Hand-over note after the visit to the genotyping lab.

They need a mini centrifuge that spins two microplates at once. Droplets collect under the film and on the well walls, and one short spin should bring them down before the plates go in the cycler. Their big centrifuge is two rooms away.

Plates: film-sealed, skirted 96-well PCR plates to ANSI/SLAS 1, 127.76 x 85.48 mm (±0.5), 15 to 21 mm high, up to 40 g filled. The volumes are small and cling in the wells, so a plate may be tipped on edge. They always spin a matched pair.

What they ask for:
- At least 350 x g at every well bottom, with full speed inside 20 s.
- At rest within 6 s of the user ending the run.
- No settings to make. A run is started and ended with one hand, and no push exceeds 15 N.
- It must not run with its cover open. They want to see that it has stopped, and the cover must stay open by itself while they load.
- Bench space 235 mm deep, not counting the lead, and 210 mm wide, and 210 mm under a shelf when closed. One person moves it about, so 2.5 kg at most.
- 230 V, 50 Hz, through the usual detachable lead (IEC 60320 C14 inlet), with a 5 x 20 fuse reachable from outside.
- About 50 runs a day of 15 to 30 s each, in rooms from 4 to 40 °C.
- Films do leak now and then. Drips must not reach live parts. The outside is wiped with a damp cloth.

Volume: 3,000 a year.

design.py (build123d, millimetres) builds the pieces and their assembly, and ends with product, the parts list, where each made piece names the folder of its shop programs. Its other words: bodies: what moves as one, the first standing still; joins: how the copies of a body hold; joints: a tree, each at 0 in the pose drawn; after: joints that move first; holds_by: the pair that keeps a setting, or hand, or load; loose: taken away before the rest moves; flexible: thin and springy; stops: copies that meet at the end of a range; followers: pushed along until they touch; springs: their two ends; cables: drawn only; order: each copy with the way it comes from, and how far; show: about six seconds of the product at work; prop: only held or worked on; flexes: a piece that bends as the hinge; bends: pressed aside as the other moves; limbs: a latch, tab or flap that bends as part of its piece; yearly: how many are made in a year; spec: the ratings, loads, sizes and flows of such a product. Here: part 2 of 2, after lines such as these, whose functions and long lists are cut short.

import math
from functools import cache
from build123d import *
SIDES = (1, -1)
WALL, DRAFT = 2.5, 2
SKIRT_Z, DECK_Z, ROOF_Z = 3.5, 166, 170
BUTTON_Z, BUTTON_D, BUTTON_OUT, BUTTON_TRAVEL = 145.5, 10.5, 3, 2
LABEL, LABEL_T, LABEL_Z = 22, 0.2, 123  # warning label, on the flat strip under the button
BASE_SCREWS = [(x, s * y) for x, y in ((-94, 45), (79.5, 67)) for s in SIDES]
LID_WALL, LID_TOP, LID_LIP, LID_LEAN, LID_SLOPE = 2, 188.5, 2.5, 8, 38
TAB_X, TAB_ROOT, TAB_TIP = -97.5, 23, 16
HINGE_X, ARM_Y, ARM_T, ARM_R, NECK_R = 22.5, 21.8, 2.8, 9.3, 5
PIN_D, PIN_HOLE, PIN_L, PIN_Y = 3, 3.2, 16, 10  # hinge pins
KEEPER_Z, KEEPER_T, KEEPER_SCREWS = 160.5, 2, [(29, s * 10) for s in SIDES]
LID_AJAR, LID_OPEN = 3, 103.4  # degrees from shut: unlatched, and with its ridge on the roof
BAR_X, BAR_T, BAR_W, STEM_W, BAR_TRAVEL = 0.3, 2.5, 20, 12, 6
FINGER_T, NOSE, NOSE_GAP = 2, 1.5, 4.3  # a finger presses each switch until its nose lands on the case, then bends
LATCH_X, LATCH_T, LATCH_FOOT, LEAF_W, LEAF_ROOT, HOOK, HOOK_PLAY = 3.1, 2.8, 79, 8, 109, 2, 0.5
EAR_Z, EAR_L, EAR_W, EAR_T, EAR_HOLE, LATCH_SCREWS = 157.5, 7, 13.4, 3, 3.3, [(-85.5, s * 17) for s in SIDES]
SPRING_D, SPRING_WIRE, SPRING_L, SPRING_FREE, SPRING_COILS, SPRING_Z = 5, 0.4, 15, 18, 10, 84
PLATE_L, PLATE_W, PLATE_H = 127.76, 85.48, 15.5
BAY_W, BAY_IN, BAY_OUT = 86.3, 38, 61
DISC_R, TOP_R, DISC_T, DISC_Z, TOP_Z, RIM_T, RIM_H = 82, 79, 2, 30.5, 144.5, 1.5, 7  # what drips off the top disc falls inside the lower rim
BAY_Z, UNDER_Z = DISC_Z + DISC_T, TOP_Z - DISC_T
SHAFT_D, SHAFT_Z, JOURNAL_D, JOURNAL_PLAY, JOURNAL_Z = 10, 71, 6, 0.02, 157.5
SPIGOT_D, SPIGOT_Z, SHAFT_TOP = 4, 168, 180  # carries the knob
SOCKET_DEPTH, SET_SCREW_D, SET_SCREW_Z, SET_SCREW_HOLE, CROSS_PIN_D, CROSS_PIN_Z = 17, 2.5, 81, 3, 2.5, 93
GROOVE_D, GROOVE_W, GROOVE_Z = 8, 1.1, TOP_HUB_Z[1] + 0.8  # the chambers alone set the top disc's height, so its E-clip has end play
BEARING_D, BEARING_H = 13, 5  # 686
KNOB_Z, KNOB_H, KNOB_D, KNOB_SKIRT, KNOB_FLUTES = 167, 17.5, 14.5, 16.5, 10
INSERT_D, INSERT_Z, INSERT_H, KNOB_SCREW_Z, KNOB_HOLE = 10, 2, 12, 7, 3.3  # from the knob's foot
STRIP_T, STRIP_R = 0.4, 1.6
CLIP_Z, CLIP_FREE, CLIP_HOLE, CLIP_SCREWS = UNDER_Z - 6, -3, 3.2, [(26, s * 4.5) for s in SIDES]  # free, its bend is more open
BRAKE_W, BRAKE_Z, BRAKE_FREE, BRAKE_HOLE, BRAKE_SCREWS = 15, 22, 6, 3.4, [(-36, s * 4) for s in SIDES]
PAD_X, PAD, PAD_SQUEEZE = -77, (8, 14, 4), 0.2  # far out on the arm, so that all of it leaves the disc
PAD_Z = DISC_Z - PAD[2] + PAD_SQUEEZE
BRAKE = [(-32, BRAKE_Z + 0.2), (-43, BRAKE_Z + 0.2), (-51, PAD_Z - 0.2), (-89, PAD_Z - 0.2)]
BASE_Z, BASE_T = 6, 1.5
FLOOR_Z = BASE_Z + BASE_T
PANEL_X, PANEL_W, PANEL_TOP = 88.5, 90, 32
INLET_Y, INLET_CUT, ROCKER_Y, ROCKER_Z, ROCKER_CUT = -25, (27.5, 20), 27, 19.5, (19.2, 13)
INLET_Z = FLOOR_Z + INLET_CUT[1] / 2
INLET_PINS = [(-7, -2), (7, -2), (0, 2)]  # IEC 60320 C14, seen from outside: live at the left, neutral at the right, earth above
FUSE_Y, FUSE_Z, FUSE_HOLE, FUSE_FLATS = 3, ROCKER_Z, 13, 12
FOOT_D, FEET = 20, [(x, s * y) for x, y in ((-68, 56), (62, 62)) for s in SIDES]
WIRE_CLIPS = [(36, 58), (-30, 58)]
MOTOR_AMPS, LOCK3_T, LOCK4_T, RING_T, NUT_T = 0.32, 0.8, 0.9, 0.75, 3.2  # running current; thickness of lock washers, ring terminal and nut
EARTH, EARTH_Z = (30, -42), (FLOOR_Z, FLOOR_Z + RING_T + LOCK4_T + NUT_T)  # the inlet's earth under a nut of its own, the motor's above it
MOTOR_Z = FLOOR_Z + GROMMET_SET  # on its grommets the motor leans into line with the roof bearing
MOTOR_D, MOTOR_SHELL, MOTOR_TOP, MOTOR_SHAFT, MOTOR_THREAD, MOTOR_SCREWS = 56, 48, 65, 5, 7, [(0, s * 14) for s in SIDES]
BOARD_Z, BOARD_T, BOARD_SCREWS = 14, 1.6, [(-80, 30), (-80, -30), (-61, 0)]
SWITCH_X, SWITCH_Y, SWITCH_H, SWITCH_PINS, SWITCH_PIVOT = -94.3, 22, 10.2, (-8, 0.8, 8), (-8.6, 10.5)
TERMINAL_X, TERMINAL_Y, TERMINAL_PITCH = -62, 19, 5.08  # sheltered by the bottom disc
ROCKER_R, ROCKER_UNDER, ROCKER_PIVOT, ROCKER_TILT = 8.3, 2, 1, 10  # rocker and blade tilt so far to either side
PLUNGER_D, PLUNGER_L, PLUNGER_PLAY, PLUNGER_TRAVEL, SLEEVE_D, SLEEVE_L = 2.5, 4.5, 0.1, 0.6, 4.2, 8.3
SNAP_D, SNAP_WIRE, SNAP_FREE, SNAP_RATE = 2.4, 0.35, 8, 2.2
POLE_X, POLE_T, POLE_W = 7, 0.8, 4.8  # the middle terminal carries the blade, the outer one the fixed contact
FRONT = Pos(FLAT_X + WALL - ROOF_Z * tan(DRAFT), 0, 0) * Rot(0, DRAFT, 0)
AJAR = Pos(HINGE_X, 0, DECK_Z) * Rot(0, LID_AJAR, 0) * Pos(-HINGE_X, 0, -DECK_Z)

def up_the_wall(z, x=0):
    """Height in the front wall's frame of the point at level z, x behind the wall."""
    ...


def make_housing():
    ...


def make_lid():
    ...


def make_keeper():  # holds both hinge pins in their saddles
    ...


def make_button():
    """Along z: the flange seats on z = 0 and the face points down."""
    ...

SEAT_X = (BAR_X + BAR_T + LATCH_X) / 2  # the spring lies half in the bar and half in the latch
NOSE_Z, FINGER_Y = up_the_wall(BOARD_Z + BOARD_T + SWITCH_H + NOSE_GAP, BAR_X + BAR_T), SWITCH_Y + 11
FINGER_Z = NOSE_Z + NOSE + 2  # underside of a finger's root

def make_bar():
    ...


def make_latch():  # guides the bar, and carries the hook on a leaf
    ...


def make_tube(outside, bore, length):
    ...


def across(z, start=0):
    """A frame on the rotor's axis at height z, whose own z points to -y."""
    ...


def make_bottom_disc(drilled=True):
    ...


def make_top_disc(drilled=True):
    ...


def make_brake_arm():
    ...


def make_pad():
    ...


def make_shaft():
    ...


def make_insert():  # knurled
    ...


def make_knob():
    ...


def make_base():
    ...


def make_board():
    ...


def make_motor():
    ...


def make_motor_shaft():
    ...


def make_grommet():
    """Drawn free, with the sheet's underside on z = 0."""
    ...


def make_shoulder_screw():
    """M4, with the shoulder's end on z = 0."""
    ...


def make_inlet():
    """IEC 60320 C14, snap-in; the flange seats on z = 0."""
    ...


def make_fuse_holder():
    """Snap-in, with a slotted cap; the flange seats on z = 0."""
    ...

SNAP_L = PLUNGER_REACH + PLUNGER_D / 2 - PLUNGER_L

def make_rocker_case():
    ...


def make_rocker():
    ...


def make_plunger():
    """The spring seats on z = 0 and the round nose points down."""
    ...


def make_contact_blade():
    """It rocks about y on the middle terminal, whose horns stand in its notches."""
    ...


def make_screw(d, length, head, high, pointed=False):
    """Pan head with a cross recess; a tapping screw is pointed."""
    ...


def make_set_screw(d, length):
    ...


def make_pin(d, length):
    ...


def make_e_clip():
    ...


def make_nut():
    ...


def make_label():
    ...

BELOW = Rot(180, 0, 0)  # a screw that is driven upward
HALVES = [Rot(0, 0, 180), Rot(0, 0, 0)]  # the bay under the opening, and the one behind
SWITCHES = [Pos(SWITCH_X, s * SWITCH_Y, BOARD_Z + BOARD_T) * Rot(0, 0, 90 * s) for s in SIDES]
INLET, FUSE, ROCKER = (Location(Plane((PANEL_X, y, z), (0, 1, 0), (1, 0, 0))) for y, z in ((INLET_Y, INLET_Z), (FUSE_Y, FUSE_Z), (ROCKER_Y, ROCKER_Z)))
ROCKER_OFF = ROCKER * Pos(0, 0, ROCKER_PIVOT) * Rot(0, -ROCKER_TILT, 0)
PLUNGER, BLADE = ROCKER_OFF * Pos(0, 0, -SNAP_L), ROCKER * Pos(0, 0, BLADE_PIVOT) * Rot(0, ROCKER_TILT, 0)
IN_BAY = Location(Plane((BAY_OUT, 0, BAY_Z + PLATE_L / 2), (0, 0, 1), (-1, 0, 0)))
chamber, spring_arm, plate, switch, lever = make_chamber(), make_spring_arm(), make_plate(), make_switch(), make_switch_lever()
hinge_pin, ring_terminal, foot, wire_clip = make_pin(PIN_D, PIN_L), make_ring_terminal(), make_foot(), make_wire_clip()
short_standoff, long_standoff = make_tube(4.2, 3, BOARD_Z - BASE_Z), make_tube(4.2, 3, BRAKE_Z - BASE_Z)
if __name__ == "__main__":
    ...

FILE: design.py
    m3, nut, lock3, lock4 = make_screw(3, 6, 5.6, 2.4), make_nut(), make_tube(6.2, 3.1, LOCK3_T), make_tube(7.6, 4.1, LOCK4_T)
    grommet, shoulder_screw = make_grommet(), make_shoulder_screw()
    short_tapping, tapping, base_screw = make_screw(2.9, 6.5, 5.5, 2.4, True), make_screw(2.9, 9.5, 5.5, 2.4, True), make_screw(3.5, 13, 6.6, 2.9, True)
    assembly = Compound(children=[
        Pos() * make_housing(),  # Housing-1
        AJAR * make_lid(),  # Lid-1
        *[Pos(HINGE_X, s * PIN_Y, DECK_Z) * Rot(-90 * s, 0, 0) * hinge_pin for s in SIDES],  # Hinge pin
        Pos() * make_keeper(),  # Hinge keeper-1
        *[Pos(x, y, KEEPER_Z - KEEPER_T) * BELOW * tapping for x, y in KEEPER_SCREWS],  # Keeper screw
        FRONT * Pos(0, 0, up_the_wall(BUTTON_Z)) * Rot(0, 90, 0) * make_button(),  # Button-1
        FRONT * Pos(-WALL, 0, up_the_wall(LABEL_Z)) * Rot(0, -90, 0) * make_label(),  # Warning label-1
        FRONT * make_bar(),  # Sliding bar-1
        FRONT * make_latch(),  # Latch-1
        FRONT * Pos(SEAT_X, 0, SPRING_Z) * make_tube(SPRING_D, SPRING_D - 2 * SPRING_WIRE, SPRING_L),  # Bar spring-1
        *[Pos(x, y, EAR_Z - EAR_T) * BELOW * tapping for x, y in LATCH_SCREWS],  # Latch screw
        Pos(0, 0, DECK_Z - WALL - BEARING_H) * make_tube(BEARING_D, 8.3, BEARING_H),  # Bearing outer ring-1
        Pos(0, 0, DECK_Z - WALL - BEARING_H) * make_tube(8.2, JOURNAL_D, BEARING_H),  # Bearing inner ring-1
        Pos(0, 0, KNOB_Z) * make_knob(),  # Knob-1
        Pos(0, 0, KNOB_Z) * make_insert(),  # Knob insert-1
        across(KNOB_Z + KNOB_SCREW_Z, (SPIGOT_D - JOURNAL_PLAY) / 2 + 4) * make_set_screw(3, 4),  # Knob screw-1
        Pos() * make_shaft(),  # Rotor shaft-1
        Pos() * make_top_disc(),  # Top disc-1
        Pos() * make_bottom_disc(),  # Bottom disc-1
        *[half * chamber for half in HALVES],  # Chamber
        *[half * spring_arm for half in HALVES],  # Spring arm
        *[half * Pos(x, y, CLIP_Z - STRIP_T) * BELOW * short_tapping for half in HALVES for x, y in CLIP_SCREWS],  # Spring arm screw
        across(CROSS_PIN_Z, -8) * make_tube(CROSS_PIN_D, 1.5, 16),  # Cross pin-1
        Pos(0, 0, GROOVE_Z) * make_e_clip(),  # Disc clip-1
        across(SET_SCREW_Z, MOTOR_SHAFT / 2 - 0.5 + 5) * make_set_screw(SET_SCREW_D, 5),  # Rotor screw-1
        *[half * IN_BAY * plate for half in HALVES],  # PCR plate
        Pos() * make_base(),  # Base plate-1
        *[Pos(x, y, BASE_Z) * BELOW * base_screw for x, y in BASE_SCREWS],  # Base screw
        *[Pos(x, y, BASE_Z) * foot for x, y in FEET],  # Foot
        Pos() * make_motor(),  # Motor-1
        Pos() * make_motor_shaft(),  # Motor shaft-1
        *[Pos(x, y, BASE_Z) * grommet for x, y in MOTOR_SCREWS],  # Motor grommet
        *[Pos(x, y, MOTOR_Z) * BELOW * shoulder_screw for x, y in MOTOR_SCREWS],  # Motor screw
        Pos() * make_brake_arm(),  # Brake arm-1
        Pos(PAD_X, 0, PAD_Z) * make_pad(),  # Brake pad-1
        *[Pos(x, y, BASE_Z) * long_standoff for x, y in BRAKE_SCREWS],  # Brake standoff
        *[Pos(x, y, BRAKE_Z + STRIP_T) * lock3 for x, y in BRAKE_SCREWS],  # Brake washer
        *[Pos(x, y, BRAKE_Z + STRIP_T + LOCK3_T) * m3 for x, y in BRAKE_SCREWS],  # Brake screw
        Pos(0, 0, BOARD_Z) * make_board(),  # Circuit board-1
        *[Pos(x, y, BASE_Z) * short_standoff for x, y in BOARD_SCREWS],  # Board standoff
        *[Pos(x, y, BOARD_Z + BOARD_T) * lock3 for x, y in BOARD_SCREWS],  # Board washer
        *[Pos(x, y, BOARD_Z + BOARD_T + LOCK3_T) * m3 for x, y in BOARD_SCREWS],  # Board screw
        *[place * switch for place in SWITCHES],  # Lid switch
        *[place * lever for place in SWITCHES],  # Lid switch lever
        INLET * make_inlet(),  # Mains inlet-1
        FUSE * make_fuse_holder(),  # Fuse holder-1
        ROCKER * make_rocker_case(),  # Power switch-1
        ROCKER_OFF * make_rocker(),  # Power switch rocker-1
        PLUNGER * make_tube(SNAP_D, SNAP_D - 2 * SNAP_WIRE, SNAP_L),  # Power switch spring-1
        PLUNGER * make_plunger(),  # Power switch plunger-1
        BLADE * make_contact_blade(),  # Power switch contact blade-1
        Pos(*EARTH, BASE_Z) * make_pin(4, 15),  # Earth stud-1
        *[Pos(*EARTH, z) * Rot(0, 0, turn) * ring_terminal for z, turn in zip(EARTH_Z, (0, 180))],  # Earth terminal
        *[Pos(*EARTH, z + RING_T) * lock4 for z in EARTH_Z],  # Earth washer
        *[Pos(*EARTH, z + RING_T + LOCK4_T) * nut for z in EARTH_Z],  # Earth nut
        *[Pos(x, y, FLOOR_Z) * wire_clip for x, y in WIRE_CLIPS],  # Wire clip
    ])

M3, TAPPING = {"bought": "ISO7045 M3x6"}, {"bought": "TAPPING 2.9x9.5"}
LOCK_M3 = {"bought": "spring lock washer M3, DIN 127 B, 3.1 x 6.2 x 0.8", "material": "spring steel", "finish": "zinc steel", "grams": 0.114}
LOCK_M4 = {"bought": "spring lock washer M4, DIN 127 B, 4.1 x 7.6 x 0.9", "material": "spring steel", "finish": "zinc steel", "grams": 0.186}
MOTOR = "shaded-pole induction motor 230 V 40 W, 2500 rpm, d 56, with thermal cut-out"
SWITCH = "board microswitch with hinge lever, 250 V 5 A, 0.5 N"
POWER_SWITCH = f"snap-in mains rocker switch 250 V 6 A, 3 N, for a 19.2 x 13 hole; its spring: wire {SNAP_WIRE}, free length {SNAP_FREE}, {SNAP_RATE} N/mm"
OFF_WHITE = "#edede2 plastic"


def at_front(x, z):
    return (FRONT * Pos(x, 0, z)).position


def wire(colour, *points):
    return {"d": 1.8, "finish": colour + " plastic", "through": [["frame", place, way] for place, way in points]}


def copies(name, count):
    return [f"{name}-{k + 1}" for k in range(count)]


def put(names, way, travel=30):
    return {"put": [names] if isinstance(names, str) else names, "from": way, "travel": travel}


def act(name, joint, grip, at, by, curve):
    return {"act": name, "joint": joint, "from": curve[0][0], "to": curve[-1][0], "grip": grip, "at": at, "hold": "Housing-1", "by": by, "curve": curve, "source": "worked"}


X, Y, Z, NX, NY, NZ = [1, 0, 0], [0, 1, 0], [0, 0, 1], [-1, 0, 0], [0, -1, 0], [0, 0, -1]
INWARD, DOWNWARD = at_front(1, 0) - at_front(0, 0), at_front(0, 0) - at_front(0, 1)
SHUT, OPEN = -LID_AJAR, LID_OPEN - LID_AJAR
WIRE_Z, ENTRY_X, ENTRY_Z = FLOOR_Z + 3, TERMINAL_X + 3, BOARD_Z + BOARD_T + 3
INLET_TAB, FUSE_TAB, ROCKER_TAB, CLIP_Y = PANEL_X - 24, PANEL_X - 35, PANEL_X - 20, WIRE_CLIPS[0][1]
LIVE_TAB, NEUTRAL_TAB, EARTH_TAB = ([INLET_TAB, INLET_Y + y, INLET_Z + z] for y, z in INLET_PINS)
LEADS = [(Rot(0, 0, 215) * Pos(MOTOR_SHELL / 2 + 3, y, MOTOR_Z + 7)).position for y in (0, -3, 3)]  # live, neutral, earth
TAB_GRIP = (AJAR * Pos(TAB_X + 3, 0, DECK_Z + LID_LIP)).position
ROCKER_GRIP, PLATE_GRIP = (ROCKER * Pos(7, 0, 4.7)).position, [PLATE_H / 2 - BAY_OUT, 0, BAY_Z + PLATE_L - 3]

product = {
    "name": "Mini centrifuge for two microplates",
    "yearly": 3000,
    "pieces": {
        "Housing": {"folder": "housing", "material": "ABS V0", "finish": OFF_WHITE},
        "Lid": {"folder": "lid", "material": "PC", "finish": "clear #55dcd6 plastic"},
        "Hinge keeper": {"folder": "keeper", "material": "ABS", "finish": OFF_WHITE},
        "Button": {"folder": "button", "material": "ABS", "finish": OFF_WHITE},
        "Sliding bar": {"folder": "bar", "material": "acetal (POM)", "finish": "white plastic"},
        "Latch": {"folder": "latch", "material": "acetal (POM)", "finish": "white plastic"},
        "Bar spring": {"folder": "spring", "material": "stainless steel 304", "finish": "stainless steel"},
        "Knob": {"folder": "knob", "material": "ABS", "finish": "black plastic"},
        "Knob insert": {"folder": "insert", "material": "brass C360", "finish": "brass"},
        "Rotor shaft": {"folder": "shaft", "material": "stainless steel 303", "finish": "stainless steel"},
        "Top disc": {"folder": "top_disc", "material": "PC-ABS", "finish": "white plastic"},
        "Bottom disc": {"folder": "bottom_disc", "material": "PC-ABS V0", "finish": "white plastic"},
        "Chamber": {"folder": "chamber", "material": "aluminium 5052-H32", "finish": "aluminium"},
        "Spring arm": {"folder": "spring_arm", "material": "stainless spring steel 301", "finish": "stainless steel", "flexible": True},
        "Brake arm": {"folder": "brake_arm", "material": "stainless spring steel 301", "finish": "stainless steel", "flexible": True},
        "Brake pad": {"folder": "pad", "material": "felt", "finish": "white felt"},
        "Base plate": {"folder": "base", "material": "galvanised steel DX51D", "finish": "zinc steel"},
        "Circuit board": {"folder": "board", "material": "FR4", "finish": "green"},  # carries two terminal blocks too
        "Motor": {"bought": MOTOR, "material": "steel", "finish": "zinc steel", "grams": 650,
                  "threads": [{"male": False, "d": 4, "pitch": 0.7, "from": [x, y, MOTOR_Z], "to": [x, y, MOTOR_Z + 9]} for x, y in MOTOR_SCREWS]},
        "Motor shaft": {"bought": MOTOR, "material": "steel", "finish": "steel", "grams": 25},
        "Lid switch": {"bought": SWITCH, "material": "pbt", "finish": "black plastic", "grams": 1.4},
        "Lid switch lever": {"bought": SWITCH, "material": "stainless steel 301", "finish": "stainless steel", "grams": 0.15},
        "Mains inlet": {"bought": "IEC appliance inlet C14, 10 A, snap-in, 1.5 mm panel", "material": "pa6", "finish": "black plastic", "grams": 11},
        "Fuse holder": {"bought": "panel fuse holder 5 x 20, 250 V, snap-in, with a T0.5A fuse", "material": "pa66", "finish": "black plastic", "grams": 6},
        "Power switch": {"bought": POWER_SWITCH, "material": "pa66", "finish": "black plastic", "grams": 2.5},
        "Power switch rocker": {"bought": POWER_SWITCH, "material": "pa66", "finish": "black plastic", "grams": 0.9},
        "Power switch spring": {"bought": POWER_SWITCH, "material": "spring steel", "finish": "steel", "grams": 0.05},
        "Power switch plunger": {"bought": POWER_SWITCH, "material": "pa66", "finish": "white plastic", "grams": 0.02},
        "Power switch contact blade": {"bought": POWER_SWITCH, "material": "brass C260", "finish": "silver", "grams": 0.2},
        "PCR plate": {"bought": "skirted 96-well PCR plate, sealed", "material": "PP", "finish": "clear", "grams": 28, "prop": True},
        "Bearing outer ring": {"bought": "BEARING 686"},
        "Bearing inner ring": {"bought": "BEARING 686"},
        "Hinge pin": {"bought": "ISO2338 3x16"},
        "Cross pin": {"bought": "slotted spring pin ISO 8752 2.5 x 16, heavy duty, 4.38 kN", "material": "spring steel", "finish": "oiled spring steel", "grams": 0.37, "flexible": True},
        "Disc clip": {"bought": "DIN6799 8"},
        "Keeper screw": TAPPING, "Latch screw": TAPPING, "Brake screw": M3, "Board screw": M3,
        "Spring arm screw": {"bought": "TAPPING 2.9x6.5"},
        "Base screw": {"bought": "TAPPING 3.5x13"},
        "Motor grommet": {"bought": "rubber grommet for an 8 mm hole, 8 x 5, 1.5 mm panel", "material": "rubber", "finish": "black rubber", "grams": 0.5, "flexible": True},
        "Motor screw": {"bought": "low-head shoulder screw 5 x 4.5, M4, with locking patch", "material": "steel", "finish": "zinc steel", "grams": 2.2,
                        "threads": [{"male": True, "d": 4, "pitch": 0.7, "from": [0, 0, 0], "to": [0, 0, -MOTOR_THREAD]}]},
        "Knob screw": {"bought": "ISO4026 M3x4"}, "Rotor screw": {"bought": "ISO4026 M2.5x5"},  # both with a nylon locking patch
        "Earth washer": LOCK_M4, "Brake washer": LOCK_M3, "Board washer": LOCK_M3,
        "Brake standoff": {"bought": "STANDOFF M3x16"},
        "Board standoff": {"bought": "STANDOFF M3x8"},
        "Earth stud": {"bought": "STUD M4x15"},
        "Earth nut": {"bought": "ISO4032 M4"},
        "Earth terminal": {"bought": "insulated ring terminal for an M4 earth stud", "material": "copper, tinned", "finish": "tin", "grams": 0.6},
        "Wire clip": {"bought": "self-adhesive wire clip 14 x 14", "material": "pa66", "finish": "white plastic", "grams": 0.7},
        "Foot": {"bought": "FOOT 20x6"},
        "Warning label": {"bought": "self-adhesive warning label 22 x 22, wait until the rotor is still", "material": "PC", "finish": "#f5c400 plastic", "grams": 0.1},
    },
    "bodies": {
        "frame": ["Base plate-1", "Housing-1"],
        "rotor": ["Rotor shaft-1", "Motor shaft-1", "Top disc-1", "Bottom disc-1", "Rotor screw-1", "Bearing inner ring-1", "Knob-1", "Knob insert-1",
                  "Knob screw-1", "Cross pin-1", "Disc clip-1", *copies("Chamber", 2), *copies("Spring arm", 2), *copies("Spring arm screw", 4)],
        "lid": ["Lid-1"], "button": ["Button-1"], "bar": ["Sliding bar-1"], "brake": ["Brake arm-1", "Brake pad-1"], "rocker": ["Power switch rocker-1"],
        "plunger": ["Power switch plunger-1"], "blade": ["Power switch contact blade-1"],
        "lever 1": ["Lid switch lever-1"], "lever 2": ["Lid switch lever-2"], "plate 1": ["PCR plate-1"], "plate 2": ["PCR plate-2"],
    },
    "joins": [
        # Standoffs and stud are self-clinching: the sheet flows into a groove under their heads
        *[[name, "Base plate-1", "press"] for name in (*copies("Brake standoff", 2), *copies("Board standoff", 3), "Earth stud-1")],
        *[[name, "Base plate-1", "glue"] for name in (*copies("Foot", 4), *copies("Wire clip", 2))],
        *[[name, "Base plate-1", "snap"] for name in ("Mains inlet-1", "Fuse holder-1", "Power switch-1")],
        *[[name, "Circuit board-1", "solder"] for name in copies("Lid switch", 2)],
        ["Cross pin-1", "Rotor shaft-1", "press"],
        *[[name, disc, "glue"] for name in copies("Chamber", 2) for disc in ("Bottom disc-1", "Top disc-1")],
        ["Brake pad-1", "Brake arm-1", "glue"], ["Bearing outer ring-1", "Housing-1", "glue"], ["Knob insert-1", "Knob-1", "overmould"],
        ["Warning label-1", "Housing-1", "glue"],
    ],
    "joints": [
        # The hand turns the rotor against the pad with the lid open; with the lid shut the pad is off and the motor turns it
        {"name": "rotor", "type": "hinge", "on": "frame", "moves": "rotor", "at": [0, 0, SHAFT_Z], "axis": Z, "holds_by": ["Brake pad-1", "Bottom disc-1"],
         "after": {"lid": OPEN}},
        # The lid swings freely; shut, the hook holds it, and ajar it rests on the bar
        {"name": "lid", "type": "hinge", "on": "frame", "moves": "lid", "at": [HINGE_X, 0, DECK_Z], "axis": Y, "range": [SHUT, OPEN], "holds_by": "hand"},
        {"name": "button", "type": "slide", "on": "frame", "moves": "button", "at": at_front(0, BUTTON_Z), "axis": INWARD, "range": [0, BUTTON_TRAVEL]},
        # The bar has no lower stop of its own: it goes as far as the shut lid pushes it
        {"name": "bar", "type": "slide", "on": "frame", "moves": "bar", "at": at_front(BAR_X, SPRING_Z), "axis": DOWNWARD, "range": [0, BAR_TRAVEL]},
        # The brake arm has no pivot: its root is screwed fast, and the rest bends as a leaf
        {"name": "brake", "type": "hinge", "on": "frame", "moves": "brake", "at": [BRAKE[1][0], 0, BRAKE[1][1]], "axis": NY, "range": [0, 5.5], "flexes": "Brake arm-1"},
        {"name": "power", "type": "hinge", "on": "frame", "moves": "rocker", "at": ROCKER_OFF.position, "axis": Z, "range": [0, 2 * ROCKER_TILT]},
        {"name": "plunger", "type": "slide", "on": "rocker", "moves": "plunger", "at": PLUNGER.position,
         "axis": (ROCKER_OFF.position - PLUNGER.position).normalized(), "range": [0, PLUNGER_TRAVEL]},
        {"name": "blade", "type": "hinge", "on": "frame", "moves": "blade", "at": BLADE.position, "axis": NZ, "range": [0, 2 * ROCKER_TILT]},
        *[{"name": f"switch {k}", "type": "hinge", "on": "frame", "moves": f"lever {k}", "axis": [-s, 0, 0], "range": [0, 10.5],
           "at": (place * Pos(SWITCH_PIVOT[0], 0, SWITCH_PIVOT[1])).position} for k, s, place in zip((1, 2), SIDES, SWITCHES)],
        *[{"name": f"plate {k}", "type": "slide", "on": "rotor", "moves": f"plate {k}", "at": [x, 0, TOP_Z], "axis": Z, "range": [0, 260], "loose": True,
           "after": {"lid": OPEN, "rotor": turn}} for k, x, turn in ((1, -BAY_OUT, 0), (2, BAY_OUT, 180))],
    ],
    "limbs": [
        {"name": "hook", "of": "Latch-1", "box": [[0, -LEAF_W / 2 - 0.5, LEAF_ROOT], [7, LEAF_W / 2 + 0.5, DECK_Z]],
         "at": at_front(LATCH_X + LATCH_T / 2, LEAF_ROOT), "axis": Y, "range": [0, 3.3]},
        *[{"name": f"finger {k}", "of": "Sliding bar-1", "box": [[0, near, NOSE_Z - 1], [3, far, FINGER_Z + FINGER_T + 0.2]], "axis": INWARD * s, "range": [0, 4.5],
           "at": at_front(BAR_X + BAR_T / 2, FINGER_Z + FINGER_T / 2) + (0, s * (STEM_W / 2 + 1), 0)}
          for k, s in zip((1, 2), SIDES) for near, far in [sorted((s * (STEM_W / 2 + 1), s * (FINGER_Y + 1)))]],
    ],
    "followers": [
        {"joint": "bar", "between": ["Sliding bar-1", "Lid-1"], "toward": -1},
        {"joint": "brake", "between": ["Brake arm-1", "Sliding bar-1"], "toward": -1},
        {"joint": "plunger", "between": ["Power switch plunger-1", "Power switch contact blade-1"], "toward": -1},
        {"joint": "blade", "between": ["Power switch contact blade-1", "Power switch plunger-1"], "toward": 1},
        {"joint": "hook", "between": ["hook", "Button-1", "Lid-1"], "toward": -1},
        *[{"joint": f"finger {k}", "between": [f"finger {k}", f"Lid switch-{k}"], "toward": -1} for k in (1, 2)],
        *[{"joint": f"switch {k}", "between": [f"Lid switch lever-{k}", f"finger {k}"], "toward": -1} for k in (1, 2)],
    ],
    "stops": [
        {"joint": "lid", "at": SHUT, "between": ["Lid-1", "Housing-1"]},
        {"joint": "lid", "at": OPEN, "between": ["Lid-1", "Housing-1"]},
        {"joint": "button", "at": 0, "between": ["Button-1", "Housing-1"]},
        {"joint": "button", "at": BUTTON_TRAVEL, "between": ["Button-1", "Latch-1"]},
        {"joint": "bar", "at": 0, "between": ["Sliding bar-1", "Housing-1"]},
        *[{"joint": joint, "at": end, "between": [f"Power switch {piece}-1", "Power switch-1"]}
          for joint, piece in (("power", "rocker"), ("blade", "contact blade")) for end in (0, 2 * ROCKER_TILT)],
    ],
    "bends": [["Spring arm-1", "PCR plate-1"], ["Spring arm-2", "PCR plate-2"]],
    "springs": [{"copy": "Bar spring-1", "from": ["frame", at_front(SEAT_X, SPRING_Z)], "to": ["bar", at_front(SEAT_X, SPRING_Z + SPRING_L)]},
                {"copy": "Power switch spring-1", "from": ["rocker", ROCKER_OFF.position], "to": ["plunger", PLUNGER.position]}],
    "cables": [  # inlet, fuse, power switch, board (both lid switches), motor, and back; earth to its stud, and on to the motor's frame
        # Insulated push-on receptacles join the wires to the tabs of inlet, fuse holder and power switch
        wire("brown", (LIVE_TAB, NX), ([42, -16, 17], Y), ([FUSE_TAB, FUSE_Y - 3.5, FUSE_Z], X)),
        wire("brown", ([FUSE_TAB, FUSE_Y + 3.5, FUSE_Z], NX), ([42, 17, 17], Y), ([ROCKER_TAB, ROCKER_Y, ROCKER_Z], X)),
        wire("brown", ([ROCKER_TAB, ROCKER_Y + POLE_X, ROCKER_Z], NX), *[([x, CLIP_Y + 2, WIRE_Z], NX) for x, _ in WIRE_CLIPS],
             ([ENTRY_X, TERMINAL_Y + TERMINAL_PITCH / 2, ENTRY_Z], NX)),
        wire("blue", (NEUTRAL_TAB, NX), ([50, 0, WIRE_Z], Y), *[([x, CLIP_Y - 1, WIRE_Z], NX) for x, _ in WIRE_CLIPS],
             ([ENTRY_X, TERMINAL_Y - TERMINAL_PITCH / 2, ENTRY_Z], NX)),
        *[wire(colour, (lead, [-0.8, -0.6, 0]), ([ENTRY_X, -TERMINAL_Y - s * TERMINAL_PITCH / 2, ENTRY_Z], NX)) for colour, lead, s in zip(("brown", "blue"), LEADS, SIDES)],
        wire("green", (EARTH_TAB, NX), ([56, -36, 20], NY), ([EARTH[0] + 17, EARTH[1], EARTH_Z[0] + 2.2], NX)),  # green and yellow
        wire("green", (LEADS[2], [-0.8, -0.6, 0]), ([-15, -34, WIRE_Z], X), ([EARTH[0] - 17, EARTH[1], EARTH_Z[1] + 2.2], X)),
    ],
    "order": [
        {"put": ["Base plate-1"]},
        put([*copies("Brake standoff", 2), *copies("Board standoff", 3), "Earth stud-1", *copies("Foot", 4)], NZ),
        put(["Mains inlet-1", "Fuse holder-1", "Power switch-1", *[f"Power switch {piece}-1" for piece in ("rocker", "spring", "plunger", "contact blade")]], X),
        put(copies("Wire clip", 2), Z), *[put(f"Earth {piece}-{k}", Z) for k in (1, 2) for piece in ("terminal", "washer", "nut")],
        put(copies("Motor grommet", 2), Z), put(["Motor-1", "Motor shaft-1"], Z), put(copies("Motor screw", 2), NZ),
        {"group": "board", "steps": [{"put": ["Circuit board-1"]}, *[put([f"Lid switch-{k}", f"Lid switch lever-{k}"], Z) for k in (1, 2)]]},
        put("@board", Z), put(copies("Board washer", 3), Z), put(copies("Board screw", 3), Z),
        put("Brake arm-1", Z), put(copies("Brake washer", 2), Z), put(copies("Brake screw", 2), Z), put("Brake pad-1", Z),
        {"group": "top", "steps": [{"put": ["Top disc-1"]}, put(copies("Spring arm", 2), NZ), put(copies("Spring arm screw", 4), NZ)]},
        {"group": "rotor", "steps": [{"put": ["Bottom disc-1"]}, put("Rotor shaft-1", Z), put("Cross pin-1", NY), put(copies("Chamber", 2), Z),
                                     put("@top", Z, 100), put("Disc clip-1", NX)]},
        # The chambers are paired within 0.1 g; the cured rotor is balanced to 10 g mm with dabs of epoxy inside both rims, not drawn
        put("@rotor", Z, 60), put("Rotor screw-1", NY),
        {"group": "latch", "steps": [{"put": ["Sliding bar-1"]}, {"put": ["Bar spring-1"], "path": [DOWNWARD * 2.2, INWARD * 10]},
                                     {"put": ["Latch-1"], "path": [DOWNWARD * 2.2, INWARD * 10]}]},
        {"group": "housing", "steps": [
            {"put": ["Housing-1"]}, put(["Bearing outer ring-1", "Bearing inner ring-1"], NZ), put("Lid-1", Z),
            *[{"put": [f"Hinge pin-{k}"], "path": [[0, -s * (PIN_Y + PIN_L / 2), 0], [0, 0, -30]]} for k, s in zip((1, 2), SIDES)],
            put("Hinge keeper-1", NZ), put(copies("Keeper screw", 2), NZ), put("Button-1", INWARD, 15),
            {"put": ["@latch"], "path": [DOWNWARD * 3, INWARD * 20]}, put(copies("Latch screw", 2), NZ),
            put("Warning label-1", INWARD * -1, 15)]},
        put("@housing", Z, 180), put(copies("Base screw", 4), NZ),
        {"group": "knob", "steps": [{"put": ["Knob insert-1"]}, put("Knob-1", Z), put("Knob screw-1", NY)]},  # the knob is moulded over its insert
        put("@knob", Z, 20), put("PCR plate-1", Z, 140), put("PCR plate-2", Z, 140),  # with the lid open, and each bay turned under the opening
    ],
    "show": [
        {"move": {"lid": OPEN}, "seconds": 0.8}, {"move": {"plate 1": 140}, "seconds": 0.7}, {"move": {"plate 1": 0}, "seconds": 0.7},
        {"move": {"power": 2 * ROCKER_TILT}, "seconds": 0.2}, {"move": {"lid": SHUT}, "seconds": 0.9}, {"move": {"rotor": 1440}, "seconds": 2, "steady": True},
        {"move": {"button": BUTTON_TRAVEL}, "seconds": 0.3}, {"move": {"lid": 0}, "seconds": 0.2}, {"move": {"button": 0}, "seconds": 0.2},
    ],
    "spec": {
        "size": [210, 190, 190], "grams": 1870, "volts": 230, "watts": 40, "rpm": 2500, "rcf": 500,  # at a plate's edges; its wells see 420 to 470
        "mates": [["PCR plate-1", "SBS plate"], ["PCR plate-1", "wells 96"]], "wetted": copies("PCR plate", 2), "meets": ["water"], "range_c": [4, 40],
        "acts": [  # friction is taken as 0.1 at the switch's greased plunger and 0.35 at the pad
            act("switch on", "power", "Power switch rocker-1", ROCKER_GRIP, ["Power switch spring-1", ["Power switch plunger-1", "Power switch contact blade-1"]],
                [[0, 0], [0.3, 3], [7.5, 2.3], [10, 0.8], [12.5, -0.7], [19.7, -1.5], [2 * ROCKER_TILT, 0]]),
            act("key press", "button", "Button-1", at_front(-WALL - BUTTON_OUT, up_the_wall(BUTTON_Z)), ["hook", ["Latch-1", "Lid-1"]],
                [[0, 0], [0.1, 1], [1.2, 3.3], [BUTTON_TRAVEL, 3.9]]),
            act("raise the lid", "lid", "Lid-1", TAB_GRIP, ["its weight"], [[0, 0.13], [45, 0.08], [80, 0], [OPEN, -0.04]]),
            act("turn a bay under the opening", "rotor", "Knob-1", [0, 0, KNOB_Z + KNOB_H - 6], ["Brake arm-1", ["Brake pad-1", "Bottom disc-1"]], [[0, 0], [2, 90], [6, 80], [180, 80]]),
            act("put a plate in", "plate 1", "PCR plate-1", PLATE_GRIP, [["Spring arm-1", "PCR plate-1"]], [[150, -0.3], [68, -0.3], [60, 0.4], [55, 0.2], [0, 0.2]]),
            act("shut the lid", "lid", "Lid-1", TAB_GRIP, ["Bar spring-1", "Brake arm-1", "hook", "finger 1", "finger 2", ["Lid-1", "Latch-1"]],
                [[OPEN, 0.04], [80, 0], [0.1, -0.13], [0, 0.6], [-1.2, 5.3], [-1.6, 4.8], [-2.7, 7.8], [SHUT, 8.3]]),
            act("draw a plate out", "plate 1", "PCR plate-1", PLATE_GRIP, [["Spring arm-1", "PCR plate-1"]], [[0, 0.7], [60, 0.7], [68, 0.3], [150, 0.3]]),
        ],
    },
}
